Hi Marta, our next product is a tile stacking machine for small terrazzo plants. Today two people lift fresh tiles off the press, and they break tiles and backs. The machine takes each tile from the press, stands it on edge on a curing pallet, moves the pallet on and feeds itself with empties. A tile is 400 x 400 x 30 mm and up to 13 kg wet. The press holds it flat by two edges, underside free and 1,160 mm above the floor, its middle 1,050 mm from our line's centre. It delivers four a minute. We want 30 tiles on a pallet, none toppling, and half an hour without anyone refilling empties.

Full pallets leave onto the plant's roller track, 720 mm high. The curing racks take pallets up to 1,450 x 920 mm, and loose 42 mm posts in the corners hold the curing sheet up. The bay is 4.5 m long and 2.4 m high, with 1.6 m from our centre line to the back wall. With its empties the machine must stay under 1.3 t for the plant's forklift. Expect water and cement grit. There is 400 V, air at 6 bar, and 20 l/min of oil at 100 bar from the press. The press line's fence goes round us, so no guards, but in a power cut nothing that is held up may come down.

We're a start-up and the first two plants want machines this season, then about 12 a year. Parts and labour should stay under 30,000 euros each. Our own shop cuts and folds sheet, welds and does general machining. The press brake takes 4 m and the lathe 1 m. There's no money for tooling, so buy whatever is in a catalogue.

## Design

**What the brief fixes**

A tile weighs 13 × 9.81 = 128 N, which is little. The hard parts are reach, 15 s a tile, and a 30 mm thick tile standing free on a moving pallet. Such a tile tips at 9.81 × 30/400 = 0.74 m/s². Thirty of them weigh 3.8 kN.

**Decisions**

1. **Turn the whole beam, not the tile.** A wrist at the end of the reach needs only 128 N × 0.2 m = 26 N m, but its weight hangs where the arms are weakest. I tilt the cross beam with everything on it about an axis on the frame. Laid back, the head faces up, runs under the tile and lifts it. The tile then rides on the head. Upright, the head sets it on edge. The price is a far larger tilting torque.

2. **Keep the beam away from the press.** A beam reaching to the handover would stand in the press's way. It ends beside the frame, and two 60 × 30 × 4 tubes carry the head out. The traverse is 1,100 mm, so the tile's middle reaches 1,057 mm.

3. **Tilt by the press's oil.** About 265 kg, with its centre some 220 mm in front of the axis, gives 570 N m upright (estimate). A 50/28 cylinder at 100 bar pulls 12.4 kN after 8 % friction, on a lever of 82 mm: 1,020 N m. Laid right back, at 100°, the lever is 52 mm and the full bore pushes 930 N m against about 540. The cylinder force there is 540/0.052 = 10.4 kN. An electric drive of this torque would cost more, and the oil is already there. The load reverses with every tile, so two 12 mm ribs reach round the frame's flange and tie the far bearing stand to the web; one also holds the cylinder's anchor. The far trunnion's 40 mm journal sees up to 10 kN × 32 mm, or 51 MPa. C45 bears some 250 MPa in reversed bending, half that at the sharp shoulder.

4. **Traverse on supported rods.** Two 30 mm rods lie on supports along the beam, a folded channel closed to a box by a 6 mm wall. If all 117 kg of carriage, head and tile hung at the tile's middle, the most loaded ball bushing unit would take 1.5 kN of its 5 kN rating. A toothed belt and a 0.55 kW worm gearmotor give 800 N at 0.56 m/s; 117 kg at 2 m/s² needs 235 N. A rodless air cylinder is cheaper but would meet its end cushions with 18 J every stroke. The inverter ramps down instead, and 40 J buffers stand behind it.

5. **One short push for two jobs.** The head moves 30 mm square to its plate. Laid back, this lifts the tile off the press. Upright, it lets the head leave the tile without dragging it. Setting down needs a stop at 20 mm, so an orbital motor with a pulse sensor turns a ball screw. It gives 2.5 kN; weight and bush friction take about 1.5 kN (estimate). Two 40 mm pillars guide it.

6. **Hold a fresh tile over a wide area.** Separate suction cups would load a green tile at points. A 320 mm aluminium box with a perforated acetal face and a foam seal backs it. At 40 kPa, 296 × 296 mm gives 3.5 kN; even with friction of 0.2 on wet acetal (estimate) that is over 5 times the tile's weight.

7. **Flat belts, slow when loaded.** Chain would grind itself away in cement grit. Two 50 mm fabric belts run on 180 mm wheels and acetal idlers with ball bearings. A 0.75 kW worm gearmotor gives 200 N m; 480 kg at 0.25 m/s² with 3 % rolling drag needs 25. A tile topples at a dead stop from 0.12 m/s, so loaded speed is limited to 0.1 m/s.

8. **Lift the stack from its ends.** A lift from below would have to pass the belts and cross members. Two 100 mm air cylinders hang in the magazine instead, each pulling a slide on cam rollers. Hooks on the slides reach under the lowest pallet's slats, and load turns them further in. Each cylinder pulls 4.4 kN against about 1.1 kN, for half a full stack and its slide. The 250 mm travel covers the 215 mm down to the belts and 35 mm to free the hooks. A sixth empty waits below, its front on the belts and its rear on idlers.

9. **The pallet.** It measures 1,300 × 820 × 165 mm, in 2.5 mm channels on 3 mm bearers. Thirty tiles at 40 mm pitch take 1,190 mm. Corner tubes of 44 mm bore take the posts.

**Making twelve a year**

- Frame, beam, magazine and pallets: S235 and S355, laser-cut, folded or sawn, and welded in jigs. The side plates are 3,800 mm long so that each folds in one piece on the 4 m brake, if that has the 1.6 MN or so needed over a 48 mm die; to be checked. Folded 6 mm plate also keeps the mass down.
- Shafts and pins: C45 and S355, turned. The 1,192 mm tail shaft exceeds the lathe, so it is plain bright bar, keyseated and ground, without shoulders.
- Rollers are turned and the suction face is milled from acetal; belt wheels and the vacuum box are aluminium, turned and milled. The head's aluminium gets an epoxy coat.
- Seats that must line up, such as the yoke's and the arm sleeves', are bored after welding.
- Bought: motors, cylinders, bearings, supported rods, belts, screw, valves, sensors and energy chain.

**Lines and controls**

Junction box and valves sit on the far web. The beam's cables and hoses rise through a bracket near the tilt axis and cross in a slack loop to the beam's back. Those for the head go on into an energy chain on its top. Two stop buttons go to the safety relay, which stands with the inverters in a separate cabinet.

**Assembly and service**

1. Weld and paint the frame; level it on its M20 studs.
2. Fit rollers, shafts, belts and gearmotor.
3. Bolt on the magazine; hang cylinders and slides.
4. Screw the beam to its trunnions, pin the tilt cylinder and set its eye with the piston bottomed at 100°.
5. Fit rods, carriage, belt and head, then the tube portal over the conveyor.
6. Pipe, wire and load pallets.

Take-up screws tension the flat belts, and two jack screws the toothed belt. The tilt cylinder's eyes have grease nipples.

**Check against the brief**

- Handover: met on paper. Reach is 1,057 mm for 1,050. The seal passes at 1,151 mm, 9 mm under the tile. The full push brings the tile's underside to 1,179 mm, or 1,167 mm with 12 mm of arm sag, which is still 7 mm clear of the press.
- Four tiles a minute: the moves add up to about 12 s of the 15; to be timed. With pallets 1,757 mm apart, the belts run 597 mm between the last tile and the next first one, 6 s at 0.1 m/s, while the head fetches.
- Thirty tiles standing: they fit; stability at 0.1 m/s to be tested.
- Half an hour: met. Six empties last 6 × 30 × 15 s = 45 min.
- Track height 720 mm, rack size and posts: met. The belts' top is at 720 mm, pallets take 1,300 × 820 of 1,450 × 920 mm, and 42 mm posts enter 44 mm bores.
- Bay: met as drawn. Length 3,914 of 4,500 mm, height 2,089 of 2,400 mm, 1,376 of 1,600 mm behind the centre line. Whether the beam made longer for its bellows fits the 224 mm left to the back wall is to be checked.
- Mass: met at an estimated 1,006 of 1,300 kg with seven pallets and a tile; weigh the first.
- Power cut: missed for an upright tile. Brakes, check valves and a load-holding valve hold the axes, and the ejector's valve is open without current, but if the compressor stops too, the tile falls once the air runs out. The tilting weight passes over its axis, so the load-holding valve must shut both ports, which the parts list has yet to say. Spring-closed catches on the head must hold the tile at top and bottom edge without air; how they clear the press's grip and fit the 10 mm between tiles has to be worked out. The push relies on closed motor ports and may creep; to be tested. It needs a spring-applied brake, released by oil from the motor's lines, which adds weight to the head. The valve must drain both lines at rest, or trapped oil keeps the brake open. Held to 2.5 kN, the push leaves only about 10 bar in these lines (20 N m at the screw, 5 N m at the motor's 32 cm³), so which brake opens at that has to be worked out.
- Grip on wet tiles: to be tested.
- Water and grit: missed as it stands; to be tested once protected. Rolling bearings are sealed, once the rollers' 6204 are specified as 2RS, but guide rods and ball screw lie open. They need bellows; to make room for the folds, the beam must grow and the ball bushings move over at the far end, away from the press. Wet cement attacks bare aluminium, so the head's has an epoxy coat, and the suction face, where tiles would rub it off, is acetal.
- Oil: met. Tilt and push together take 13.5 + 4.6 = 18 of the 20 l/min.
- 400 V and air: met. Both gearmotors are 400 V, and the lifts' 4.4 kN is reckoned at 6 bar.
- Cost: not costed. Press oil, worm gearmotors instead of servos, and welded sheet serve it. Parts, labour and welding jigs have to be added up against the 30,000 euros before release.
- Two machines this season: not shown; delivery times and shop hours have to be worked out.

Weak spots, all still open:

- The arms' tips drop about 12 mm with a tile (estimate), out of a 22 mm gap to the beam's end plate. Measure it on the first head; if they come near, the tubes must be stiffer.
- If the air supply fails, check valves keep the pallets up but an upright tile can fall. Leaks may let the pallets sink; if a test shows that, the lifts need rod locks.
- Nothing mechanical ties the two lifts together. If one lags, the stack leans and can jam or drop, so each cylinder has a position transducer, and the control stops both when they differ by 15 mm. The pallet guides leave 6 mm of play over 175 mm of height, which lets the stack lean about 41 mm over the 1,210 mm from hook to hook before it jams. How far a stuck end jumps when it comes free is to be tested.
- The head has no edge stop, so the tile stands only as true as the press presents it. The plants must tell us how true that is; if not enough, the head needs a stop.

**What can still drop: tile, head, beam and stack**

Catches, push brake with its valve, and bellows with the longer beam aren't yet in the model that follows. All three hold up its release, as do the order for a load-holding valve that shuts both ports and the test of the lifts.

design.py (build123d, millimetres) builds the pieces and their assembly, and ends with product, the parts list, where each made piece names the folder of its shop programs. Its other words: bodies: what moves as one, the first standing still; joins: how the copies of a body hold; joints: a tree, each at 0 in the pose drawn; stops: copies that meet at the end of a range; loops: pins that close a linkage; couples: gears, screws, belts and cables; cables: drawn only; order: each copy with the way it comes from, and how far; show: about six seconds of the product at work; carries: the load of its use; yearly: how many are made in a year; spec: the ratings, loads, sizes and flows of such a product; drives: what moves each axis; tools: tool points with their payload. Part 1 of 4:

FILE: design.py
"""Tile stacking machine: pallet magazine, twin-belt conveyor, and a tilting cross beam with a vacuum head."""

import functools
import math

from build123d import *


X, Y, Z = Vector(1, 0, 0), Vector(0, 1, 0), Vector(0, 0, 1)
SIDES = (-1, 1)  # near, far
ENDS = (1, -1)  # front, rear
LEAD = 1  # lead-in chamfer
RUN = 0.04  # play of a running or slip fit, off the shaft
TIGHT = 0.01  # k5 bearing seat
FLOAT = 1  # end play where welded pieces set the length
SLIP = 0.3  # play of a pilot or tongue in a laser-cut hole
BEND_R = {2.5: 2.5, 5: 5, 6: 8, 8: 10}  # inner bend radius by thickness

# Fasteners, by thread size
PITCH = {4: 0.7, 5: 0.8, 6: 1, 8: 1.25, 10: 1.5, 12: 1.75, 16: 2, 20: 2.5}
CLEAR = {4: 4.5, 5: 5.5, 6: 6.6, 8: 9, 10: 11, 12: 13.5, 16: 17.5, 20: 22}
HEAD_D = {4: 7, 5: 8.5, 6: 10, 8: 13, 10: 16, 12: 18, 16: 24}
FLATS = {8: 13, 10: 16, 16: 24, 20: 30}
NUT_H = {8: 6.8, 10: 8.4, 16: 14.8, 20: 18}
WASHER = {6: (12, 6.4, 1.6), 12: (24, 13, 2.5), 16: (30, 17, 3)}  # ISO 7089: outside, bore, thickness
WIDE_WASHER = (50, 17, 3)  # ISO 7093, M16
SUNK = 2.24  # ISO 10642 head, in diameters
CLIP_D, CLIP_T, CLIP_GROOVE = 19, 1.2, 1.3  # DIN 471 for a 20 mm shaft
RAM_CLIP_D, RAM_CLIP_T, RAM_CLIP_GROOVE = 28.6, 1.5, 1.6  # DIN 471 for a 30 mm shaft
E_CLIP_D, E_CLIP_T, E_CLIP_GROOVE = 6, 0.7, 0.75  # DIN 6799 for an 8 mm pin
FORK_CLIP_D, FORK_CLIP_T, FORK_CLIP_GROOVE = 8, 1, 1.05  # DIN 6799 for a 10 mm pin
PIN_D, FORK_PIN_D, SMALL_PIN_D, SPRING_PIN_D = 20, 10, 8, 6
BALL_BORE, BALL_D, BALL_W, BALL_RING_D = 20, 47, 14, 28.6  # bearing 6204
BUSH_D = 24  # bronze bush ISO 4379 20 x 24

# Frame
FRAME_L, TOP, WALL = 3800, 720, 6
WEB_Y, FLANGE_W, LIP_W = 422, 75, 120
SKIN_Y = WEB_Y + WALL
END_DEPTH, BELLY_DEPTH, SWEEP_X, BELLY_X, CORNER_R = 228, 410, 170, 572, 20
CROSS_X, CROSS_Z, CROSS = (700, 1650, 2150, 2370, 2600), 365, (80, 45, 6)
END_TIE, END_TIE_RISE = (30, 60, 6), 6  # flush with the ends of the frame, and so clear of the belts
WEB_HOLES, WEB_HOLE_D = [(1815, 572), (2825, 572)], 12
LEG_X, LEG_T, LEG_H, LEG_NECK = 588, 8, 250, 40
LEG_SIDE, LEG_END = (130, 235), (100, 195)  # widths at foot and top
PLATE_T = 10
FOOT_X, FOOT_Z, FOOT_W, FOOT_L, FLOOR_PLATE_L = 653, 40, 135, 200, 68
STUD_Y, STUD_PITCH, STUD_L = 458, 90, 180

# Conveyor
TAIL_X, HEAD_X, SHAFT_D = 1050, 3685, 40
BELT_Y, BELT_W, BELT_T = 373, 50, 10
WHEEL_D, WHEEL_W, WHEEL_RIM, HUB_D, HUB_L = 180, 58, 3, 70, 22
SHAFT_Z = TOP - BELT_T - WHEEL_D / 2
HEAD_SHAFT_L, TAIL_SHAFT_Y = 972, (-512, 680)
KEY = (12, 8, 50, 5)  # DIN 6885: width, height, length, depth in the shaft
HUB_KEYWAY = 3.3  # DIN 6885
IDLER_D, IDLER_W, IDLER_PITCH, IDLER_RECESS = 110, 40, 243, (44, 1.5)
IDLER_X = [3445 - k * IDLER_PITCH for k in range(10)]
IDLER_Z = TOP - BELT_T - IDLER_D / 2
SUPPORT_X = (600, 200)  # idlers under the waiting pallet; both lie behind its middle, so its front bears on the belts
IDLER_ROW = [(x, IDLER_Z) for x in IDLER_X] + [(x, IDLER_Z + BELT_T) for x in SUPPORT_X]
ROLLER_LIP, ROLLER_GRIP = (0.8, 3), 0.1  # the lip that snaps behind the bearing, and the seat's interference
AXLE_D, AXLE_L, AXLE_TIP = 26, WEB_Y - BELT_Y - BALL_W / 2, 5
AXLE_PILOT = 12  # plug-welded in the web and ground flush
GUIDE_X, GUIDE_Y, GUIDE_D, GUIDE_H = (695, 1475, 2047, 2747, 3447), 458, 90, 30
GUIDE_PIN_L, GUIDE_GAP = 9, 4
UCF_SIDE, UCF_BOLTS, UCF_T, UCF_H, UCF_RING_D = 150, 112, 17, 56, 56  # flange bearing UCF308
UCT_GUIDES, UCT_T, UCT_POCKET, UCT_NOSE, UCT_EYE_D = 102, 33, (-72, -53), -88, 29  # take-up bearing UCT208
TAKEUP_L, TAKEUP_Y, TAKEUP_BAR, TAKEUP_BLOCK_T = 405, 478, (25, 15), 25
TAKEUP_WINDOW, TAKEUP_SCREW_L = (320, 90), 280
COLLAR_D, COLLAR_L = 40, 18
COLLAR_PIN_X = UCT_POCKET[0] + COLLAR_L / 2
TAKEUP_BAR_Z = (UCT_GUIDES + TAKEUP_BAR[0]) / 2
TAKEUP_BLOCK_X = (TAKEUP_L - TAKEUP_BLOCK_T) / 2
GEAR_Y, GEAR_W, GEAR_BOLTS, GEAR_DROP = 522, 140, 92, 75  # conveyor gearmotor
KEY_Y = (-BELT_Y, BELT_Y, GEAR_Y + GEAR_W / 2)
TORQUE_X, TORQUE_Z, BOSS_D, BOSS_L = 1340, 405, 100, 36
TORQUE_POST_D, TORQUE_POST_L, TORQUE_PIN_L = 40, 82, 18

# Pallet and tile
PALLET_L, PALLET_W, PALLET_H = 1300, 820, 165
SLAT_T, SLAT_H, SLAT_W, EDGE_W, SLAT_Y = 2.5, 25, 70, 85, (-210, -68, 68, 210)
EDGE_Y = (PALLET_W - EDGE_W) / 2
BEARER_T, BEARER_X = 3, (-575, 0, 575)
SOCKET_D, SOCKET_WALL, SOCKET_X = 50, 3, 608
STATION_X, STACK_GAP, STACK_COUNT = 2490, 50, 5
STACK_Z = TOP + PALLET_H + STACK_GAP
TILE, TILE_T, TILE_Y = 400, 30, 43

# Magazine; U runs from its middle toward either end
MAG_X, POST_U, POST_W, POST_T, POST_R = 733, 690, 72, 5, 8
PALLET_RUN = STATION_X - MAG_X  # brings the next pallet to the station, and the full one out to the line's roller track
NEAR_POST_H, FAR_POST_H, TIP_L, TIP_W, TIP_ANGLE = 1242, 820, 125, 58, 20
ANGLE, ANGLE_T, CLEAT_L, CLEAT_BOLTS, CLEAT_BOLT_Y = 70, 7, 80, 44, 467
CLEAT_U = POST_U - CLEAT_L / 2
TOP_TIE = (75, 6)
HOUSING_T, HOUSING_H, HOUSING_W, HOUSING_DEPTH = 5, 355, 400, 157
WING_HOLE_D, WING_HOLE = 10, (382, 30)  # along the far wing, and down from its top
END_GUIDE_Y, END_GUIDE_PLAY, END_GUIDE_RAMP = 340, 3, 150
HOSE_U, HOSE_PITCH, HOSE_HOLES, HOSE_WAY, OPENER_LOOP = 808, 18, 6, 11, 115
LIFT_U, LIFT_PIN_Z, LIFT_TRAVEL = 780, 1510, 250
LIFT_CAP, LIFT_BARREL_D, LIFT_ROD_D = 112, 107, 25  # ISO 15552, bore 100
LIFT_CLEVIS, LIFT_FORK, LIFT_BODY_L, LIFT_CAP_L, LIFT_LENGTH, LIFT_THREAD_L = 41, (60, 110), 388, 56, 480, 40
LIFT_THROAT, LUG_T, LUG_Y, LUG_R, LUG_DROP = 25, 20, 19.5, 28, 21  # the lugs end 4 mm over the base of the ISO 15552 clevis
EYE_L, EYE_D, EYE_W, EYE_BALL, EYE_SHANK, EYE_THREAD = 77, 50, 18, 25, (27.5, 34), 33  # rod eye ISO 8139, M20 x 1.5
EYE_NUT_Z = LIFT_PIN_Z - LIFT_LENGTH - 12
EYE_Z, EYE_WAY, EYE_LUG = EYE_NUT_Z - EYE_L, (56, 36), (100, 8, 22)  # its way through the slide bar; a lug's length, thickness and radius
EYE_GRIP = EYE_WAY[1] + 2 * EYE_LUG[1]
RAIL, RAIL_U = (48, 25, 6), 770
CAM_D, CAM_W, CAM_COLLAR, CAM_STUD_L, CAM_THREAD_L, CAM_Z = 35, 18, 0.8, 32.5, 17, (1198, 1270)  # cam roller KR35
CHEEK_T, CHEEK_Y = 15, 159
SLIDE_BAR, SLIDE_BAR_Z = (70, 25), 985
CATCH_U, CATCH_Z, CATCH_T, CATCH_Y, CATCH_HUB_R = 680, 960, 15, SLAT_Y[2], 20
CATCH_REACH, CATCH_TAIL, CATCH_SWING = 75, 80, 26
CATCH_H = STACK_Z + PALLET_H - SLAT_T - CATCH_Z
LEVER_R, LEVER_T, LEVER_Y, OPENER_EYE_W = 40, 10, 136, 16
OPENER_XC, OPENER_STROKE, OPENER_NUT, OPENER_CLEVIS, OPENER_SPARE = 104, 20, 5, 40, 2  # ISO 6432, bore 25, with clevis ISO 8140
OPENER_L = OPENER_XC + OPENER_STROKE + OPENER_NUT + OPENER_CLEVIS + OPENER_SPARE  # pin to pin, catches shut
STUD_SEAT_D, STUD_COLLAR_D = 10, 14

# Portal
PORTAL_X, PORTAL_W, PORTAL_H, PORTAL_TUBE, PORTAL_WALL = 2588, 940, 790, 40, 3
PORTAL_FOOT, PORTAL_FOOT_Y, PORTAL_BOLTS, PORTAL_BOLT_Y = (94, 72, 15), 460, 68, 470

# Cross beam; its sizes count from the middle between the guide rods
BEAM_X, BEAM_Z = 2455, 1030
PIVOT = (-173, -185)
PIVOT_X, PIVOT_Z = BEAM_X + PIVOT[0], BEAM_Z + PIVOT[1]
BEAM_BACK, BEAM_FRONT, BEAM_H, BEAM_T = -63, 30, 270, 6
TRUNNION_Y, BEAM_FAR_Y, END_T, END_H, END_FRONT = 588, 1204, 15, 282, 33
END_RELIEF, END_HOLE_D, END_HOLE = 25, 8, (12, 112)  # the edge stands back where the arms pass it
TRUNNION_D, TRUNNION_L, TRUNNION_PCD, DOWEL_D, DOWEL_DEPTH = 124, 94, 96, 16, 20
TRUNNION_GAP = 6  # between shoulder and bearing ring; takes up the widths of both weldments
STAND_Y, STAND_T, STAND_RETURN, STAND_SKIRT, STAND_CROWN, STAND_PEAK = 492, 8, 62, 180, 80, 65
STAND_TONGUE = 50  # sets the stand in a notch of the flange
ROD_D, ROD_Z, WASHER_D, WASHER_T, STEM_D = 30, 80, 45, 8, 20
ROD_Y, END_Y = (FLOAT - TRUNNION_Y, BEAM_FAR_Y - FLOAT), (-TRUNNION_Y - END_T, BEAM_FAR_Y + END_T)
TRACK_W, TRACK_T, TRACK_X, TRACK_BOLTS, TRACK_PITCH = 60, 7, -37, 40, 200  # rod support SBR30
TRACK_Y = [BEAM_FAR_Y - 50 - k * TRACK_PITCH for k in range(9)]
SPINDLE_X, SPINDLE_D, EAR_REACH, EAR_W, EAR_NOSE, EAR_T = -11, 30, 79, 86, 78, 15
SPINDLE_Y = (END_Y[0] - EAR_REACH, END_Y[1] + EAR_REACH)
UCFL_BOLTS, UCFL_T, UCFL_H, UCFL_RING_D = 117, 13, 40, 42  # flange bearing UCFL206
SPINDLE_TOP = END_H / 2 + UCFL_H
PULLEY_D, PULLEY_FLANGE_D, PULLEY_W, PULLEY_TEETH, TOOTH_PITCH = 75, 83, 62, 24, 10  # AT10
TOOTHED_W, TOOTHED_T = 50, 2.5  # the belt's back; its teeth are left out
SMALL_KEY = (8, 7, 40, 4)  # DIN 6885
WORM_Z, WORM_OFFSET, WORM_W, WORM_BORE, WORM_BOLTS, WORM_FLANGE = -242, 50, 92, 25, 84, 110
MOTOR_D, MOTOR_L = 128, 353
CRANK_R, CRANK_ANGLE, CRANK_W, CRANK_GAP, TILT_RANGE = 110, 135, 60, 65, 100
CRANK = (PIVOT[0] + CRANK_R * math.cos(math.radians(CRANK_ANGLE)), PIVOT[1] + CRANK_R * math.sin(math.radians(CRANK_ANGLE)))
CRANK_GRIP = 2 * END_T + CRANK_GAP
RAM_PIN_D, RAM_EYE_D, RAM_EYE_W, RAM_BALL = 30, 73, 19, (34, 22)  # spherical bearing GE30 ES
CRANK_Y = TRUNNION_Y + END_T + FLOAT + RAM_BALL[1] / 2  # the eye lies next to the inner plate
CRANK_HUB_D, CRANK_SLEEVE = 115, (38, 3.5, CRANK_GAP - RAM_BALL[1] - 2 * FLOAT)  # diameter, wall, length
ANCHOR_X, ANCHOR_Z, ANCHOR_D, ANCHOR_PILOT = PIVOT_X - CRANK_R, CROSS_Z, CROSS[0], 30
RIB_X, RIB_T, RIB_CLAMP_Z = (ANCHOR_X, PIVOT_X + CRANK_R), 12, (690, 665)
RIB_W, RIB_FOOT, RIB_TOE, RIB_KNEE_Z, RIB_LAP, RIB_SLOT, RIB_WAY = 108, 30, 135, 650, 155, 14, 24
RIB_Y, STAND_W = SKIN_Y + RIB_W, RIB_X[1] - RIB_X[0] - RIB_T  # the far stand lies between the ribs
ANCHOR_L = CRANK_Y - (RAM_BALL[1] + SLIP) / 2 - SKIN_Y
ANCHOR_GROOVE = ANCHOR_L + RAM_BALL[1] + SLIP
RAM = Vector(BEAM_X + CRANK[0] - ANCHOR_X, 0, BEAM_Z + CRANK[1] - ANCHOR_Z)
RAM_D, RAM_ROD_D, RAM_BARREL, RAM_PORTS, RAM_PLUG = 60, 28, (51, 325), (70, 270), 115
RAM_STROKE, RAM_SPARE = 168, 2  # the rod eye is set and locked so that the piston bottoms with the beam laid right back, clear of the pallet

# Carriage and head, in the beam's sizes
TRAVERSE, PUSH, OVERRUN = 1100, 30, 1  # the push meets a fixed stop that far past either end
BLOCK_Y, BLOCK_W, BLOCK_L, BLOCK_BACK, BLOCK_BOLTS, BLOCK_SINK = (624, 1092), 87, 79, -22, (45, 72), (18, 6)  # open ball bushing unit 30
CARRIAGE_X, CARRIAGE_Y, CARRIAGE_H = 35, (574, 1142), 260
CARRIAGE_FACE = CARRIAGE_X + PLATE_T
SPINE, SPINE_Z, SPINE_PITCH = (386, 12, 50), 54, 86  # the carriage's two ribs, between the blocks
CLAMP, CLAMP_BOLTS, CLAMP_TEETH, CLAMP_GAP = (100, 90, 20), 70, 9, 6
CLAMP_Y, CLAMP_TRAVEL, JACK_X, JACK_Z, JACK_L = (722, 965), 16, 12, 30, 110  # two jack screws push the near clamp along its slots
CLAMP_X = SPINDLE_X + PULLEY_D / 2
PACKING_T = CARRIAGE_X - CLAMP_X - TOOTHED_T
BUFFER_D, BUFFER_L, BUFFER_X = 50, 40, -8
OVERTRAVEL = BEAM_FAR_Y - BUFFER_L - CARRIAGE_Y[1]  # from either working end of the traverse to its buffer
PILLAR_Y, PILLAR_Z, PILLAR_D, PILLAR_L, PILLAR_PILOT = 957, 90, 40, 210, 24
ARM_X, ARM, ARM_Y = 47, (30, 60, 4), (-315, 1215)
ARM_FACE, LINE_X = ARM_X + ARM[0], ARM_X + ARM[0] / 2
YOKE_Y, YOKE_H, YOKE_X, YOKE_T, YOKE_WINDOW, YOKE_WINDOW_X = (858, 1188), 294, 196, 15, (77, 120), 128
YOKE_FACE = YOKE_X + YOKE_T
GUIDE_FLANGE_D, GUIDE_FLANGE_T, GUIDE_BODY_D, GUIDE_IN, GUIDE_OUT, GUIDE_PCD = 105, 12, 56, 27, 24, 82
LINER_D, LINER_L, ARM_SLEEVE_D = 44, 40, 51  # ISO 3547 bush 40 x 44; both stay on the pillar through the whole push
SLEEVE_X = CARRIAGE_FACE + OVERRUN  # the sleeves are the inner stop
SCREW_Y, SCREW_D, SCREW_LEAD, SCREW_X, JOURNAL_L = 1088, 25, 50, (49, 165), 30
CARRIER_D, CARRIER_L, CARRIER_FLANGE_D, CARRIER_FLANGE_T, CARRIER_PCD = 66, 100, 100, 12, 84
NUT_D, NUT_L, NUT_FLANGE_T, NUT_PCD = 40, 40, 10, 53
MOUNT_D, MOUNT_T, MOUNT_PILOT, REDUCER_PCD, REDUCER_SPIGOT, SPIGOT_L = 140, 25, 80, 110, 70, 8
DRIVE_X = YOKE_FACE + MOUNT_T
NECK_D, NECK_L, REDUCER_FLANGE_D, REDUCER_FLANGE_T = 136, 22, 175, 36
REDUCER_D, REDUCER_L, ORBIT_FLANGE_D, ORBIT_FLANGE_T, ORBIT_D, DRIVE_L, ORBIT_PORTS = 142, 200, 172, 33, 102, 373, (265, 298, 332)
HEAD_T, HEAD_Y, HEAD_Z, HEAD_CORNER = 5, (-405, 425), (-125, 350), 75
HEAD_HOLE_D, HEAD_HOLE_PITCH, HEAD_HOLE_ROW, HEAD_HOLES, HEAD_EYES = 8, 44, (-287, 322), 9, [(-253, -41), (-253, 171)]
TILE_Z = TOP + PALLET_H + TILE / 2 - BEAM_Z
SPACER_D, SPACER_L, SPACER_PITCH = 25, 25, 200
CUP, CUP_T, CUP_RIM, CUP_DEPTH, CUP_CHANNEL, CUP_PITCH, CUP_R = 320, 20, 32, 3, 16, 40, 20
FACE_T, SEAL_T, SEAL_W, PORT_DROP = 4, 6, 12, 100
CUP_X = ARM_FACE + HEAD_T + SPACER_L
TILE_X = CUP_X + CUP_T + FACE_T
FACE_SCREWS = [(a * (CUP / 2 - SEAL_W - 11), b * (CUP / 2 - SEAL_W - 11)) for a in (-1, 0, 1) for b in (-1, 0, 1) if a or b]
EJECTOR_Y, EJECTOR_D, EJECTOR_Z, EJECTOR_LUG = 570, 40, (-135, 125), 30
RIVET_NUT = (7, 12, 8)  # M5: body, length, thread
COMB_Y, COMB_T, COMB_THREAD, COMB_HOLES = (785, 905), 20, 17, (26, 0, -26)
HOME_Y, HOME_Z = 1015, 48  # the push's home switch

# Energy chain; it lies on the beam's top flange, behind the head plate
CHAIN_R, CHAIN_PITCH, CHAIN_OUT, CHAIN_IN, CHAIN_Z = 48, 33, (28, 64), (21, 50), 173
CHAIN_X, CHAIN_Y, CHAIN_BEND_Y = (LINE_X - 2 * CHAIN_R, LINE_X), (-125, 340), 440  # fixed and moving end
CHAIN_END_L, CHAIN_BOLTS, CHAIN_LANES = 40, 24, (-18, -6, 6, 18)
LINE_RISE = ARM[0] / 2  # of the lines over the foot of a chain end or hose clamp
TRAY, TRAY_Y = (30, 60, 5), (CHAIN_Y[0] - CHAIN_END_L - 5, CHAIN_BEND_Y + 5)
TRAY_X = CHAIN_X[0] - LINE_RISE
LANES, LANE_BOLTS, LANE_SEAT = (21, 7, -7, -21), 72, 19  # signal, air and both oil lines in a hose clamp
LANE_X, LANE_CLAMP_Y, HEAD_CLAMP = BEAM_BACK - LINE_RISE, (-200, 50, 300, 560), (345, 14)
FITTING_WAY, DROP_Y = 18, [260 - 26 * k for k in range(4)]  # lets a made-up hose through, with its 6L union nut

# Wiring and piping on the far side
BOX_X, BOX_Z, BOX, BOX_WALL, BOX_BOLTS = 1870, 510, (300, 220, 120), 2, (200, 250)
LID_BOLTS, BOX_FLOOR, ENTRY_Y, VALVE_PLUG_Y = (282, 202), 10, 470, 500
PLUG_FLANGE, PLUG_WAY, PLUG_BOLTS, PLUG_RISE = (140, 43), (112, 35), (130, 32), 85  # bulkhead housing, size 24B
STRIP_X, STRIP_W, STRIP_H, STRIP_WAYS, STRIP_BOLTS, MODULE_W = 75, 49, 44, 29, 170, 70
ENTRY_Z = [BOX_Z + 72 - 16 * k for k in range(10)]
STOP_BOX, STOP_BOLTS, WEB_STOP, POST_STOP = (70, 70, 60), (56, 40), (3530, 640), (85, 1300)  # stop stations at discharge and magazine
STOP_RUN_Z, POST_CLAMP_Z = (345, 560), 950
WEB_CLAMPS = [(x, STOP_RUN_Z[0]) for x in (1550, 1150, 800)] + [(250, STOP_RUN_Z[1])] + [(x, WEB_STOP[1]) for x in (2900, 3250)]
EARTH, EARTH_LUG = (1645, ENTRY_Z[5]), (11, 10, 2)  # the frame's earth screw; its lug's reach, height and thickness
AIR_X, AIR_Z, AIR, AIR_BOLTS, AIR_ROWS = 1530, 500, (150, 90, 128), 170, {1: 530, -1: 548}
OIL_X, OIL_Z, OIL, OIL_BOLTS = 2500, 470, (160, 130, 80), (136, 106)
SENSOR_D, SENSOR_NOSE, SENSOR_TAIL = 18, 35, 25  # M18 x 1
PALLET_SENSOR_X, SENSOR_TAB, SENSOR_Y, SENSOR_RISE = (900, 2450, 2860), (40, 42, 6), 450, 21
SLOW_DOWN, BEAM_SENSOR_Z = 85, -38  # the traverse switches see the carriage that far before either end
BEAM_SENSOR_Y = (CARRIAGE_Y[0] - TRAVERSE + SLOW_DOWN, CARRIAGE_Y[1] - SLOW_DOWN)
STAND_OFF, BACK_CLAMP_Y, MOTOR_RUN_X, MOTOR_CLAMP_Y = 33, (-300, 100, 520, 800, 980), (-30, -5), 860
BACK_RUN_X, LOOP_Y = BEAM_BACK - STAND_OFF, 720
GLANDS = [(2062, LOOP_Y), (2038, 750), (2072, 744), (2084, 766), (2097, 788), (2110, 810)]
UNIONS, UNION_L = [(2124, LOOP_Y), (2124, 750)], 18
BRACKET_X, BRACKET_Y, BRACKET_NECK, BRACKET_Z, BRACKET_T, GLAND_H = (2022, 2146), (700, 830), 90, 660, 12, 20


def at(x, y, z, way=Z, along=None):
    """A place whose z axis points the given way."""
    return Plane((x, y, z), x_dir=along if along is not None else Y if abs(way.X) > 0.9 else X, z_dir=way).location


def grid(w, h, x=0, y=0):
    return [(x + a * w / 2, y + b * h / 2) for a in (-1, 1) for b in (-1, 1)]


def ring(d, count, start=0, x=0, y=0):
    turns = [math.radians(start + k * 360 / count) for k in range(count)]
    return [(x + d / 2 * math.cos(t), y + d / 2 * math.sin(t)) for t in turns]


def outline(corners, plane=Plane.XY):
    """A sketch through corners (x, y), or (x, y, radius) where they are rounded."""
    with BuildSketch(plane) as sketch:
        Polygon(*[c[:2] for c in corners], align=None)
        for x, y, radius in (c for c in corners if len(c) > 2):
            fillet(sketch.vertices().sort_by_distance((x, y, 0))[0], radius)
    return sketch.sketch


def half_section(steps, bores=(), start=0, lead=LEAD):
    """Half section of a round piece. Steps and bores are (diameter, z at which it ends); free ends are chamfered."""
    def side(rows, inward):
        points, z = [], start
        for d, end in rows:
            points += [(d / 2, z), (d / 2, end)]
            z = end
        (r0, z0), (r1, z1) = points[0], points[-1]
        first = [(r0 - inward, z0), (r0, z0 + abs(inward))] if r0 and inward else [(r0, z0)]
        last = [(r1, z1 - abs(inward)), (r1 - inward, z1)] if r1 and inward else [(r1, z1)]
        return first + points[1:-1] + last
    return outline(side(steps, lead) + side(bores or [(0, steps[-1][1])], -lead / 2)[::-1], Plane.XZ)


def spots(points, z=0, way=Z):
    return [at(x, y, z, way) for x, y in points]


def boss(d, height, *places):
    with Locations(*places):
        Cylinder(d / 2, height, align=(Align.CENTER, Align.CENTER, Align.MIN))


def drill(d, depth, *places):
    with Locations(*places):
        Cylinder(d / 2, depth, align=(Align.CENTER, Align.CENTER, Align.MAX), mode=Mode.SUBTRACT)


def tap(d, depth, *places):
    """Blind threads, drilled three pitches deeper."""
    drill(d, depth, *places)
    drill(d - PITCH[d], depth + 3 * PITCH[d], *places)


def countersink(d, depth, *places):
    drill(CLEAR[d], depth, *places)
    with Locations(*places):
        Cone(0, SUNK * d / 2, SUNK * d / 2, align=(Align.CENTER, Align.CENTER, Align.MAX), mode=Mode.SUBTRACT)


def block(xs, ys, zs, radius=0, mode=Mode.ADD):
    """A block between the given limits, its upright edges rounded."""
    with BuildSketch(Plane.XY.offset(min(zs))) as sketch:
        with Locations((sum(xs) / 2, sum(ys) / 2)):
            Rectangle(abs(xs[1] - xs[0]), abs(ys[1] - ys[0]))
        if radius:
            fillet(sketch.vertices(), radius)
    extrude(sketch.sketch, abs(zs[1] - zs[0]), mode=mode)


def span(size, middle=0):
    return middle - size / 2, middle + size / 2


def keyseat(key, d, z):
    """A closed keyway on the +x side of a shaft along z."""
    with BuildSketch(Plane((d / 2, 0, z), x_dir=Z, z_dir=X)) as sketch:
        SlotOverall(key[2], key[0])
    extrude(sketch.sketch, -key[3], mode=Mode.SUBTRACT)


# ---------------------------------------------------------------- frame

GUIDE_HOLES = [(x, GUIDE_Y) for x in GUIDE_X]
CLEAT_HOLES = [(MAG_X + e * CLEAT_U + k * CLEAT_BOLTS / 2, CLEAT_BOLT_Y) for e in ENDS for k in (-1, 1)]
PORTAL_HOLES = [(x, PORTAL_BOLT_Y) for x in span(PORTAL_BOLTS, PORTAL_X)]
BOX_HOLES = grid(*BOX_BOLTS, BOX_X, BOX_Z)
AIR_HOLES = [(x, AIR_Z) for x in span(AIR_BOLTS, AIR_X)]
OIL_HOLES = grid(*OIL_BOLTS, OIL_X, OIL_Z)
STOPS = [at(WEB_STOP[0], SKIN_Y, WEB_STOP[1], Y), at(POST_STOP[0], WEB_Y, POST_STOP[1], Y, Z)]
STOP_HOLES = grid(*STOP_BOLTS)[::3]
POST_CLAMP = at(POST_STOP[0], WEB_Y, POST_CLAMP_Z, Y, Z)


def in_web(points):
    return [at(x, WALL, z - TOP, Y) for x, z in points]


@functools.cache
def side_plate():
    """What both side plates share. The origin lies at the rear end, on the web's inside, level with the top."""
    r, low = BEND_R[WALL], -BELLY_DEPTH
    with BuildPart() as plate:
        extrude(outline([(FLANGE_W, 0), (0, 0, r + WALL), (0, low + WALL, r), (WALL - LIP_W, low + WALL), (WALL - LIP_W, low),
                         (WALL, low, r + WALL), (WALL, -WALL, r), (FLANGE_W, -WALL)], Plane.YZ), FRAME_L)
        with BuildSketch(Plane.XZ):
            with BuildLine():
                Polyline((BELLY_X, low + r + WALL), (BELLY_X, low), (0, low), (0, CORNER_R - END_DEPTH))
                TangentArc((0, CORNER_R - END_DEPTH), (CORNER_R, -END_DEPTH), tangent=(0, -1))
                Line((CORNER_R, -END_DEPTH), (SWEEP_X, -END_DEPTH))
                TangentArc((SWEEP_X, -END_DEPTH), (BELLY_X, low + r + WALL), tangent=(1, 0))
            make_face()
            mirror(about=Plane.YZ.offset(FRAME_L / 2))
        extrude(amount=LIP_W, both=True, mode=Mode.SUBTRACT)
        with BuildSketch(Plane.XZ):
            with Locations((TAIL_X, SHAFT_Z - TOP)):
                RectangleRounded(*TAKEUP_WINDOW, WALL)
        extrude(amount=-WALL, mode=Mode.SUBTRACT)
        drill(SHAFT_D + 10, WALL, *in_web([(HEAD_X, SHAFT_Z)]))
        drill(CLEAR[16], WALL, *in_web(grid(UCF_BOLTS, UCF_BOLTS, HEAD_X, SHAFT_Z)))
        drill(WEB_HOLE_D, WALL, *in_web(WEB_HOLES))
        drill(AXLE_PILOT + SLIP, WALL, *in_web(IDLER_ROW))
        block(span(STAND_TONGUE + SLIP, PIVOT_X), (STAND_Y - STAND_T - WEB_Y, FLANGE_W), (-WALL, 0), mode=Mode.SUBTRACT)
        drill(CLEAR[10], WALL, *spots((x, y - WEB_Y) for x, y in GUIDE_HOLES + CLEAT_HOLES))
        drill(CLEAR[8], WALL, *spots((x, y - WEB_Y) for x, y in PORTAL_HOLES))
    return plate.part


def make_near_side_plate():
    with BuildPart() as plate:
        add(side_plate())
        mirror(about=Plane.XZ, mode=Mode.REPLACE)
    return plate.part


def make_far_side_plate():
    with BuildPart() as plate:
        add(side_plate())
        drill(CLEAR[16], WALL, *in_web([(TORQUE_X, TORQUE_Z)]))
        drill(ANCHOR_PILOT + SLIP, WALL, *in_web([(ANCHOR_X, ANCHOR_Z)]))
        drill(6, WALL, *in_web(BOX_HOLES + AIR_HOLES + OIL_HOLES + WEB_CLAMPS + [EARTH]))  # M6
        drill(5, WALL, *[Pos(0, -WEB_Y, -TOP) * STOPS[0] * place for place in spots(STOP_HOLES)])  # M5
    return plate.part


def channel(w, h, t):
    return outline([(-w / 2, 0), (w / 2, 0), (w / 2, h), (w / 2 - t, h), (w / 2 - t, t), (t - w / 2, t), (t - w / 2, h), (-w / 2, h)])


def angle(w, h, t):
    return outline([(0, 0), (w, 0), (w, t), (t, t), (t, h), (0, h)])


def make_cross_member():
    with BuildPart() as member:
        extrude(channel(*CROSS), WEB_Y, both=True)
    return member.part


def make_end_tie():
    with BuildPart() as tie:
        extrude(angle(*END_TIE), WEB_Y, both=True)
    return tie.part


@functools.cache
def make_left_leg():
    r = BEND_R[LEG_T]
    with BuildPart() as leg:
        extrude(outline([(0, 0, r + LEG_T), (LEG_SIDE[1], 0), (LEG_SIDE[1], LEG_T), (LEG_T, LEG_T, r), (LEG_T, LEG_END[1]), (0, LEG_END[1])]), LEG_H)
        for plane, (foot, top) in ((Plane.XZ, LEG_SIDE), (Plane.YZ, LEG_END)):
            with BuildSketch(plane):
                with BuildLine():
                    TangentArc((foot, 0), (top, LEG_H - LEG_NECK), tangent=(0.1, 1))
                    Polyline((top, LEG_H - LEG_NECK), (top, 0), (foot, 0))
                make_face()
            extrude(amount=LEG_T, both=True, mode=Mode.SUBTRACT)
    return leg.part


def make_right_leg():
    with BuildPart() as leg:
        add(make_left_leg())
        mirror(about=Plane.YZ, mode=Mode.REPLACE)
    return leg.part


def make_leg_cap():
    with BuildPart() as cap:
        extrude(outline([(-WALL, -WALL, 10), (LEG_SIDE[1], -WALL), (LEG_SIDE[1], 40), (40, LEG_END[1]), (-WALL, LEG_END[1])]), PLATE_T / 2, both=True)
    return cap.part


def stud_plate(length, hole):
    with BuildPart() as plate:
        block(span(FOOT_W), (-FLOOR_PLATE_L / 2, length - FLOOR_PLATE_L / 2), (0, PLATE_T), 8)
        drill(hole, PLATE_T, *spots(((x, 0) for x in span(STUD_PITCH)), PLATE_T))
    return plate.part


def make_foot_plate():
    return stud_plate(FOOT_L, CLEAR[20])


def make_floor_plate():
    return stud_plate(FLOOR_PLATE_L, 20)


def make_sensor_tab():
    w, h, t = SENSOR_TAB
    with BuildPart() as tab:
        extrude(outline([(-w / 2, 0), (w / 2, 0), (w / 2, h, 8), (-w / 2, h, 8)]), t)
        drill(SENSOR_D, t, at(0, SENSOR_RISE, t))
    return tab.part


def make_hose_bracket():
    """Holds the lines where their loop to the beam begins"""
    (x0, x1), (y0, y1), neck = BRACKET_X, BRACKET_Y, BRACKET_X[0] + BRACKET_NECK
    with BuildPart() as bracket:
        extrude(outline([(x0, SKIN_Y), (neck, SKIN_Y), (neck, y0, 10), (x1, y0, 10), (x1, y1, 30), (x0, y1, 40)]), BRACKET_T)
        drill(16, BRACKET_T, *spots(GLANDS, BRACKET_T))  # M16 x 1.5 for glands to EN 62444
        drill(12, BRACKET_T, *spots(UNIONS, BRACKET_T))  # M12 x 1.5 for unions to ISO 8434-1
        drill(24, BRACKET_T, at(*GUIDE_HOLES[2], BRACKET_T))  # way to a guide roller's screw
    return bracket.part


def make_pivot_stand():
    """The origin lies on the outer face, at the foot; the returns point to +y."""
    r, t, w, rise = BEND_R[STAND_T], STAND_T, STAND_W / 2, PIVOT_Z - TOP
    half = [(w - r - t, 0), (w - r - t, STAND_SKIRT), (STAND_CROWN, STAND_SKIRT, 8), (STAND_PEAK, rise + STAND_CROWN, CORNER_R)]
    with BuildPart() as stand:
        extrude(outline([(-w, STAND_RETURN), (-w, 0, r + t), (w, 0, r + t), (w, STAND_RETURN), (w - t, STAND_RETURN),
                         (w - t, t, r), (t - w, t, r), (t - w, STAND_RETURN)]), STAND_SKIRT)
        extrude(outline(half + [(-c[0], *c[1:]) for c in reversed(half)], Plane.XZ), -t)
        block(span(STAND_TONGUE), (0, t), (-WALL, 0))
        drill(SHAFT_D + 10, t, at(0, 0, rise, -Y))
        drill(CLEAR[16], t, *[at(x, 0, z, -Y) for x, z in grid(UCF_BOLTS, UCF_BOLTS, 0, rise)])
    return stand.part


def stand_rib(foot, toe):
    """Reaches round the flange and laps a return of the far stand, whose load reverses with every tile"""
    under, over, relief, edge = TOP - WALL, TOP - WALL + RIB_SLOT, BEND_R[WALL] + 2, FLANGE_W - WALL
    with BuildPart() as rib:
        extrude(outline([(0, foot), *toe, (RIB_W, over + 20, 50), (STAND_Y - SKIN_Y, TOP + RIB_LAP, 10), (relief, TOP + RIB_LAP, 5), (relief, over),
                         (edge, over), (edge, under), (relief, under), (0, under - relief)]), RIB_T / 2, both=True)
        drill(RIB_SLOT, RIB_T, at(edge, under + RIB_SLOT / 2, RIB_T / 2))
        tap(6, 9, *[at(RIB_W, z, 0, X) for z in RIB_CLAMP_Z])
    return rib.part


def make_anchor_rib():
    """Its toe runs out along the anchor, and the oil valves' cable passes through it"""
    foot = ANCHOR_Z + ANCHOR_D / 2
    with BuildPart() as rib:
        add(stand_rib(foot, [(RIB_TOE, foot), (RIB_TOE, foot + 6), (RIB_W, foot + 25, 50)]))
        drill(RIB_WAY, RIB_T, at(VALVE_PLUG_Y - SKIN_Y, ENTRY_Z[8], RIB_T / 2))
    return rib.part


def make_stand_rib():
    foot = CROSS_Z - CROSS[0] / 2
    return stand_rib(foot, [(RIB_FOOT, foot, 5), (RIB_W, RIB_KNEE_Z, 50)])


def make_tilt_anchor():
    """The cylinder's 10 kN bend its stub with 42 MPa."""
    d, groove = RAM_PIN_D - RUN / 2, ANCHOR_GROOVE
    with BuildPart() as anchor:
        revolve(half_section([(ANCHOR_PILOT, 0), (ANCHOR_D, ANCHOR_L - 28), (RAM_BALL[0] + 4, ANCHOR_L), (d, groove), (RAM_CLIP_D, groove + RAM_CLIP_GROOVE), (d, groove + AXLE_TIP)],
                             start=-WALL))
    return anchor.part


# ---------------------------------------------------------------- conveyor

def bearing_seat(shoulder):
    groove = shoulder + BALL_W
    return [(AXLE_D, shoulder), (BALL_BORE + TIGHT, groove), (CLIP_D, groove + CLIP_GROOVE), (BALL_BORE - RUN, groove + AXLE_TIP)]


def make_idler_axle():
    with BuildPart() as axle:
        revolve(half_section([(AXLE_PILOT, 0), *bearing_seat(AXLE_L)], start=-WALL, lead=0.5))
    return axle.part


def make_roller_pin():
    with BuildPart() as pin:
        revolve(half_section(bearing_seat(GUIDE_PIN_L), lead=0.5))
        drill(10, GUIDE_PIN_L + BALL_W + AXLE_TIP, at(0, 0, 0, -Z))  # M10
    return pin.part


def roller(d, width, seat, lead):
    """A plastic wheel that is pressed over its bearing until its lip snaps behind the outer ring."""
    barb, land = ROLLER_LIP
    bores = [(BALL_D + 0.5, seat - BALL_W - land), (BALL_D - barb, seat - BALL_W), (BALL_D - ROLLER_GRIP, seat), (BALL_D - 7, seat + AXLE_TIP + 2), (0, width)]
    with BuildPart() as wheel:
        revolve(half_section([(d, width)], bores, lead=lead))
    return wheel.part


def make_idler():
    with BuildPart() as idler:
        add(roller(IDLER_D, IDLER_W, (IDLER_W + BALL_W) / 2, 1.5))
        drill(*IDLER_RECESS, at(0, 0, IDLER_W))
    return idler.part


def make_guide_roller():
    return roller(GUIDE_D, GUIDE_H, GUIDE_PIN_L + BALL_W - GUIDE_GAP, 3)


def make_belt_wheel():
    """The hub points to +z."""
    half, rim = WHEEL_W / 2, WHEEL_D + 2 * WHEEL_RIM
    with BuildPart() as wheel:
        revolve(half_section([(rim, WHEEL_RIM - half), (WHEEL_D, half - WHEEL_RIM), (rim, half), (HUB_D, half + HUB_L)], [(SHAFT_D, half + HUB_L)], -half))
        block((0, SHAFT_D / 2 + HUB_KEYWAY), span(KEY[0]), (-half, half + HUB_L), mode=Mode.SUBTRACT)
        drill(8, HUB_D / 2, at(0, HUB_D / 2, half + HUB_L / 2, Y))  # M8 set screw
    return wheel.part


def conveyor_shaft(ends, keys):
    with BuildPart() as shaft:
        revolve(half_section([(SHAFT_D - RUN, ends[1])], start=ends[0], lead=LEAD / 2))
        for y in keys:
            keyseat(KEY, SHAFT_D, y)
    return shaft.part


def make_head_shaft():
    return conveyor_shaft(span(HEAD_SHAFT_L), KEY_Y[:2])


def make_tail_shaft():
    return conveyor_shaft(TAIL_SHAFT_Y, KEY_Y)


@functools.cache
def make_takeup_block():
    """x points away from the web; the guide bars lie in the two steps."""
    seat, face = span(TAKEUP_BAR[1], TAKEUP_Y - SKIN_Y)
    inner, outer = span(TAKEUP_BAR[0], TAKEUP_BAR_Z)
    with BuildPart() as piece:
        extrude(outline([(0, -outer), (seat, -outer), (seat, -inner), (face, -inner), (face, inner), (seat, inner), (seat, outer), (0, outer)]),
                TAKEUP_BLOCK_T / 2, both=True)
        tap(8, 18, *[at(seat, k * TAKEUP_BAR_Z, 0, X) for k in (-1, 1)])
    return piece.part


def make_screw_block():
    with BuildPart() as piece:
        add(make_takeup_block())
        block((0, TAKEUP_Y - SKIN_Y + 20), span(UCT_GUIDES), span(TAKEUP_BLOCK_T))
        drill(20, TAKEUP_BLOCK_T, at(TAKEUP_Y - SKIN_Y, 0, TAKEUP_BLOCK_T / 2))  # M20
    return piece.part


def make_takeup_bar():
    w, t = TAKEUP_BAR
    with BuildPart() as bar:
        Box(TAKEUP_L, w, t)
        countersink(8, t, *spots(((k * TAKEUP_BLOCK_X, 0) for k in (-1, 1)), t / 2))
    return bar.part


def make_takeup_collar():
    """Pinned to the screw's tip in the bearing's pocket"""
    with BuildPart() as collar:
        revolve(half_section([(COLLAR_D, COLLAR_L)]))
        Hole(20 / 2)  # M20
        drill(SPRING_PIN_D, COLLAR_D, at(0, COLLAR_D / 2, COLLAR_L / 2, Y))
    return collar.part


def make_torque_arm():
    x, z = TORQUE_X - TAIL_X, TORQUE_Z - SHAFT_Z
    with BuildPart() as arm:
        extrude(outline([(-70, 70, 20), (-70, -70, 20), (x - 80, z - 30, 20), (x + 80, z - 30, 20), (x + 80, z + 30, 20), (70, 70, 20)]), PLATE_T)
        with BuildSketch():
            Circle(SHAFT_D / 2 + 12)
            with Locations((x, z)):
                SlotCenterToCenter(100, PIN_D + 0.3)  # follows the take-up
            with GridLocations(GEAR_BOLTS, GEAR_BOLTS, 2, 2):
                Circle(CLEAR[10] / 2)
        extrude(amount=PLATE_T, mode=Mode.SUBTRACT)
    return arm.part


def make_torque_post():
    with BuildPart() as post:
        revolve(half_section([(TORQUE_POST_D, TORQUE_POST_L), (PIN_D, TORQUE_POST_L + TORQUE_PIN_L)]))
        tap(16, 30, at(0, 0, 0, -Z))
    return post.part


def make_torque_boss():
    with BuildPart() as piece:
        revolve(half_section([(BOSS_D, BOSS_L)], [(CLEAR[16], BOSS_L / 2), (40, BOSS_L)]))
    return piece.part


# ---------------------------------------------------------------- pallet

def slat(width):
    """A folded channel along x, its back at z = 0 and its legs hanging."""
    w, t, r = width / 2, SLAT_T, BEND_R[SLAT_T]
    with BuildPart() as piece:
        extrude(outline([(-w, -SLAT_H), (-w, 0, r + t), (w, 0, r + t), (w, -SLAT_H), (w - t, -SLAT_H), (w - t, -t, r), (t - w, -t, r), (t - w, -SLAT_H)],
                        Plane.YZ), PALLET_L / 2, both=True)
    return piece.part


def make_slat():
    return slat(SLAT_W)


def make_runner():
    return slat(EDGE_W)


def make_edge_slat():
    with BuildPart() as piece:
        add(slat(EDGE_W))
        drill(SOCKET_D + 0.4, SLAT_T, *spots((e * SOCKET_X, 0) for e in ENDS))
    return piece.part


def make_bearer():
    def tongue(y, width, root, tip):
        w, ease = width / 2 - SLAT_T - 0.5, math.copysign(3, root - tip)
        return outline([(y - w, root), (y - w, tip + ease), (y - w + 3, tip), (y + w - 3, tip), (y + w, tip + ease), (y + w, root)])

    with BuildPart() as bearer:
        block(span(PALLET_W), (SLAT_H, PALLET_H - SLAT_H), span(BEARER_T))
        block(span(PALLET_W - 2 * EDGE_W - 2), (2 * SLAT_T, SLAT_H), span(BEARER_T))
        for y, width in [(y, SLAT_W) for y in SLAT_Y] + [(s * EDGE_Y, EDGE_W) for s in SIDES]:
            extrude(tongue(y, width, PALLET_H - SLAT_H, PALLET_H - SLAT_T), BEARER_T / 2, both=True)
        for side in SIDES:
            extrude(tongue(side * EDGE_Y, EDGE_W, SLAT_H, SLAT_T), BEARER_T / 2, both=True)
    return bearer.part


def make_corner_socket():
    with BuildPart() as socket:
        with BuildSketch():
            Circle(SOCKET_D / 2)
            Circle(SOCKET_D / 2 - SOCKET_WALL, mode=Mode.SUBTRACT)
        extrude(amount=PALLET_H - SLAT_T)
    return socket.part


# ---------------------------------------------------------------- magazine

def magazine_post(height, end, side):
    """A folded angle with two flared tips; its outer corner stands on the origin. At the front the pallet leaves under its cross leg."""
    t, r, slit = POST_T, POST_R, POST_W - TIP_W
    lean, knee = math.radians(TIP_ANGLE), height + 8
    tip = (TIP_L * math.sin(lean), knee + TIP_L * math.cos(lean))
    flare = [(0, height), (0, knee, r), tip, (tip[0] - t * math.cos(lean), tip[1] + t * math.sin(lean)), (-t, knee + t * math.tan(lean / 2), r + t), (-t, height)]
    with BuildPart() as post:
        extrude(outline([(0, 0, r + t), (-POST_W, 0), (-POST_W, -t), (-t, -t, r), (-t, -POST_W), (0, -POST_W)]), height)
        extrude(outline(flare, Plane.XZ.offset(slit)), TIP_W)
        extrude(outline(flare, Plane.YZ.offset(-POST_W)), TIP_W)
        if end > 0:
            block((-slit, 0), (-POST_W, 0), (0, STACK_Z - TOP), mode=Mode.SUBTRACT)
        else:
            mirror(about=Plane.YZ, mode=Mode.REPLACE)
        if side < 0:
            mirror(about=Plane.XZ, mode=Mode.REPLACE)
    return post.part


def make_near_front_post():
    return magazine_post(NEAR_POST_H, 1, -1)


def make_near_rear_post():
    return magazine_post(NEAR_POST_H, -1, -1)


def make_far_front_post():
    return magazine_post(FAR_POST_H, 1, 1)


def make_far_rear_post():
    origin = Pos(POST_U - MAG_X, -WEB_Y, -TOP)
    with BuildPart() as post:
        add(magazine_post(FAR_POST_H, -1, 1))
        drill(5, POST_T, *[origin * STOPS[1] * place for place in spots(STOP_HOLES)])  # M5
        drill(6, POST_T, origin * POST_CLAMP)  # M6
    return post.part


def make_post_cleat():
    with BuildPart() as cleat:
        extrude(angle(ANGLE, ANGLE, ANGLE_T), CLEAT_L / 2, both=True)
        drill(CLEAR[10], ANGLE_T, *[at(CLEAT_BOLT_Y - WEB_Y, 0, z, -Y) for z in span(CLEAT_BOLTS)])
    return cleat.part


def make_top_tie():
    with BuildPart() as tie:
        Box(2 * POST_U, *TOP_TIE)
    return tie.part


def make_magazine_tie():
    with BuildPart() as tie:
        extrude(angle(ANGLE, ANGLE, ANGLE_T), WEB_Y, both=True)
    return tie.part


def make_cylinder_lug():
    """The origin is the pin; the lug fills the corner of the magazine tie."""
    back, top = POST_U + ANGLE_T - LIFT_U, TOP + FAR_POST_H - ANGLE_T - LIFT_PIN_Z
    with BuildPart() as lug:
        with BuildSketch():
            Polygon((back, top), (back, -LUG_DROP), (0, -LUG_DROP), (0, top), align=None)
            Circle(LUG_R)
            split(bisect_by=Plane.ZX.offset(-LUG_DROP))
            Circle(PIN_D / 2, mode=Mode.SUBTRACT)
        extrude(amount=LUG_T / 2, both=True)
    return lug.part


HOSE_Z = [(k - (HOSE_HOLES - 1) / 2) * HOSE_PITCH for k in range(HOSE_HOLES)]


def make_lift_housing():
    t, r, w, d = HOUSING_T, BEND_R[HOUSING_T], HOUSING_W / 2, HOUSING_DEPTH
    half = [(d, w, r + t), (t, w, r), (t, WEB_Y), (0, WEB_Y), (0, w - t, r + t), (d - t, w - t, r)]
    with BuildPart() as housing:
        extrude(outline(half + [(c[0], -c[1], *c[2:]) for c in reversed(half)]), HOUSING_H / 2, both=True)
        drill(HOSE_WAY, t, *[at(HOSE_U - POST_U, w, z, Y) for z in HOSE_Z])  # hose ways
        drill(WING_HOLE_D, t, at(t, WING_HOLE[0], HOUSING_H / 2 - WING_HOLE[1], X))
    return housing.part


def make_pallet_guide():
    """Centres the lowest pallets between the catches"""
    edge = PALLET_L / 2 + END_GUIDE_PLAY - POST_U
    with BuildPart() as guide:
        extrude(outline([(0, 0), (0, HOUSING_H), (-2, HOUSING_H), (edge, HOUSING_H - END_GUIDE_RAMP, 50), (edge, 30, 50), (edge + 10, 0)]), PLATE_T / 2, both=True)
    return guide.part


def make_lift_rail():
    with BuildPart() as rail:
        extrude(channel(*RAIL), HOUSING_H)
    return rail.part

def make_slide_cheek():
    """The origin is the catch shaft."""
    rail, back, bar, top = RAIL_U - CATCH_U, LIFT_U + SLIDE_BAR[0] / 2 - CATCH_U, SLIDE_BAR_Z - CATCH_Z, CAM_Z[1] + 20 - CATCH_Z
    with BuildPart() as cheek:
        extrude(outline([(-25, -25, 20), (40, -25, 20), (back, bar - 10), (back, bar + SLIDE_BAR[1] + 10), (rail + 25, bar + 60, 20), (rail + 25, top, 15),
                         (rail - 25, top, 15), (LEVER_R - 20, OPENER_L + 15, 20), (-25, 30, 20)]), CHEEK_T / 2, both=True)
        drill(BUSH_D, CHEEK_T, at(0, 0, CHEEK_T / 2))
        drill(STUD_SEAT_D, CHEEK_T, at(LEVER_R, OPENER_L, CHEEK_T / 2))
        drill(16, CHEEK_T, *spots(((rail, z - CATCH_Z) for z in CAM_Z), CHEEK_T / 2))
    return cheek.part


def make_slide_bar():
    with BuildPart() as bar:
        Box(2 * CHEEK_Y - CHEEK_T, *SLIDE_BAR)
        block(span(EYE_WAY[0]), span(EYE_WAY[1]), span(SLIDE_BAR[1]), 6, Mode.SUBTRACT)
    return bar.part


def make_slide_lug():
    """The origin is the pin. The slide hangs on the rod's ball, so its rollers alone take the stack's moment"""
    (length, t, r), top = EYE_LUG, SLIDE_BAR_Z - EYE_Z
    with BuildPart() as lug:
        extrude(outline([(-length / 2, top), (-r, -r, 20), (r, -r, 20), (length / 2, top)]), t / 2, both=True)
        Hole(PIN_D / 2)
    return lug.part


def make_catch():
    """The load on its nose turns its tail up against the slide bar."""
    r, stop = CATCH_HUB_R, SLIDE_BAR_Z - CATCH_Z
    with BuildPart() as catch:
        extrude(outline([(-r, -r, 12), (r, -r, 12), (r, stop - 18, 3), (CATCH_TAIL, stop - 18, 4), (CATCH_TAIL, stop, 2), (r, stop, 10), (r - 8, CATCH_H - 20, 20),
                         (-r, CATCH_H, 10), (-CATCH_REACH, CATCH_H, 3), (-CATCH_REACH, CATCH_H - 12, 3), (-r, CATCH_H - 45, 12)]), CATCH_T / 2, both=True)
        Hole(PIN_D / 2)
        drill(SPRING_PIN_D, 2 * r, at(-r, 0, 0, -X))
    return catch.part


def make_catch_lever():
    r = CATCH_HUB_R
    with BuildPart() as lever:
        extrude(outline([(-r, -r, 12), (12, -r, 6), (LEVER_R + 10, -9, 6), (LEVER_R + 10, 9, 6), (r + 2, 9, 10), (10, r, 6), (-r, r, 12)]), LEVER_T / 2, both=True)
        Hole(PIN_D / 2)
        drill(FORK_PIN_D, LEVER_T, at(LEVER_R, 0, LEVER_T / 2))
        drill(SPRING_PIN_D, 2 * r, at(0, r, 0, Y))
    return lever.part


CATCH_CLIP_Y = CHEEK_Y + (CHEEK_T + FLOAT) / 2


def make_catch_shaft():
    d, clip = PIN_D - RUN, CATCH_CLIP_Y
    with BuildPart() as shaft:
        revolve(half_section([(d, -clip - CLIP_GROOVE), (CLIP_D, -clip), (d, clip), (CLIP_D, clip + CLIP_GROOVE), (d, clip + AXLE_TIP)], start=-clip - AXLE_TIP))
        drill(SPRING_PIN_D, PIN_D, *[at(PIN_D / 2, 0, s * CATCH_Y, X) for s in SIDES], at(0, PIN_D / 2, LEVER_Y, Y))
    return shaft.part


STUD_COLLAR = CHEEK_Y - CHEEK_T / 2 - LEVER_Y - OPENER_EYE_W / 2 - FLOAT
STUD_GROOVE = STUD_COLLAR + OPENER_EYE_W + 2 * FLOAT


def make_opener_stud():
    d = SMALL_PIN_D - RUN
    with BuildPart() as stud:
        revolve(half_section([(STUD_SEAT_D - RUN, 0), (STUD_COLLAR_D, STUD_COLLAR), (d, STUD_GROOVE), (E_CLIP_D, STUD_GROOVE + E_CLIP_GROOVE), (d, STUD_GROOVE + 3)],
                             start=1 - CHEEK_T, lead=0.5))
    return stud.part


# ---------------------------------------------------------------- portal

def portal_tube(length, mitred_foot):
    """Square tube along z; length is that of its long side, at +x."""
    h = PORTAL_TUBE / 2
    with BuildPart() as tube:
        block(span(PORTAL_TUBE), span(PORTAL_TUBE), (0, length), PORTAL_WALL + 1)
        block(span(PORTAL_TUBE - 2 * PORTAL_WALL), span(PORTAL_TUBE - 2 * PORTAL_WALL), (0, length), 1, Mode.SUBTRACT)
        extrude(outline([(h, length), (-h, length), (-h, length - PORTAL_TUBE)], Plane.XZ), h, both=True, mode=Mode.SUBTRACT)
        if mitred_foot:
            extrude(outline([(h, 0), (-h, 0), (-h, PORTAL_TUBE)], Plane.XZ), h, both=True, mode=Mode.SUBTRACT)
    return tube.part


def make_portal_post():
    return portal_tube(PORTAL_H, False)


def make_portal_bar():
    return portal_tube(PORTAL_W, True)


def make_portal_foot():
    w, d, t = PORTAL_FOOT
    with BuildPart() as foot:
        block(span(w), span(d), (0, t), 3)
        countersink(8, t, *spots(((x, PORTAL_BOLT_Y - PORTAL_FOOT_Y) for x in span(PORTAL_BOLTS)), t))
        drill(16, t, at(0, (PORTAL_W - PORTAL_TUBE) / 2 - PORTAL_FOOT_Y, t))  # vents the tube
    return foot.part


# ---------------------------------------------------------------- cross beam

LANE_CLAMPS = [at(BEAM_BACK, y, 0, -X, Z) for y in LANE_CLAMP_Y]
LANE_HOLES = [(x, 0) for x in span(LANE_BOLTS)]
CABLE_CLAMPS = [at(BEAM_BACK, y, -ROD_Z, -X) for y in BACK_CLAMP_Y] + [at(x, MOTOR_CLAMP_Y, -BEAM_H / 2, -Z, Y) for x in MOTOR_RUN_X]
TRACK_HOLES = [(y, z) for k in (-1, 1) for y in TRACK_Y for z in span(TRACK_BOLTS, k * ROD_Z)]
CHAIN_ENDS = [at(TRAY_X, CHAIN_Y[0], CHAIN_Z, X), at(ARM_FACE, CHAIN_Y[1], CHAIN_Z, -X)]
CHAIN_HOLES = [(-CHAIN_END_L / 2, y) for y in span(CHAIN_BOLTS)]


def make_beam():
    t, r, h = BEAM_T, BEND_R[BEAM_T], BEAM_H / 2
    half = [(BEAM_BACK, h, r + t), (BEAM_FRONT, h), (BEAM_FRONT, h - t), (BEAM_BACK + t, h - t, r)]
    with BuildPart() as beam:
        extrude(outline(half + [(c[0], -c[1], *c[2:]) for c in reversed(half)], Plane.XZ.offset(-BEAM_FAR_Y)), BEAM_FAR_Y + TRUNNION_Y)
        drill(SENSOR_D, t, *[at(BEAM_BACK, y, BEAM_SENSOR_Z, -X) for y in BEAM_SENSOR_Y])  # M18 x 1
        drill(6, t, *CABLE_CLAMPS, *[clamp * place for clamp in LANE_CLAMPS for place in spots(LANE_HOLES)])  # M6
    return beam.part


def make_beam_wall():
    """Closes the channel to a box, in which the belt runs back, and carries both rod supports"""
    with BuildPart() as wall:
        block((-TRUNNION_Y, BEAM_FAR_Y), span(BEAM_H - 2 * BEAM_T), (0, BEAM_T))
        drill(6, BEAM_T, *spots(TRACK_HOLES, BEAM_T))  # M6
        drill(SENSOR_D + 2, BEAM_T, *spots(((y, BEAM_SENSOR_Z) for y in BEAM_SENSOR_Y), BEAM_T))
    return wall.part


def make_chain_tray():
    """An angle along z, on which the chain lies down"""
    with BuildPart() as tray:
        extrude(angle(*TRAY), TRAY_Y[1] - TRAY_Y[0])
        drill(5, TRAY[2], *[at(TRAY[2], CHAIN_Z - BEAM_H / 2 + y, TRAY_Y[1] - CHAIN_Y[0] - x, X) for x, y in CHAIN_HOLES])  # M5
    return tray.part


def end_plate(back):
    """A plate across the beam's end, with the ways of both belt strands and a thread for the buffer."""
    gap, strand, ear = TOOTHED_W / 2 + 8, (PULLEY_D + TOOTHED_T) / 2, END_H / 2 - EAR_T
    notch = SPINDLE_X + strand - 10
    half = [(notch, gap, 4), (END_RELIEF, gap), (END_RELIEF, ear, 3), (END_FRONT, ear), (END_FRONT, END_H / 2)]
    with BuildPart() as plate:
        extrude(outline([(c[0], -c[1], *c[2:]) for c in reversed(half)] + half + back), END_T)
        block(span(14, SPINDLE_X - strand), (-gap, gap), (0, END_T), 4, Mode.SUBTRACT)
        drill(STEM_D + FLOAT, END_T, *spots(((0, k * ROD_Z) for k in (-1, 1)), END_T))
        drill(10, END_T, at(BUFFER_X, 0, END_T))  # M10
    return plate.part


TRUNNION_HOLES = ring(TRUNNION_PCD, 4, 0, *PIVOT)
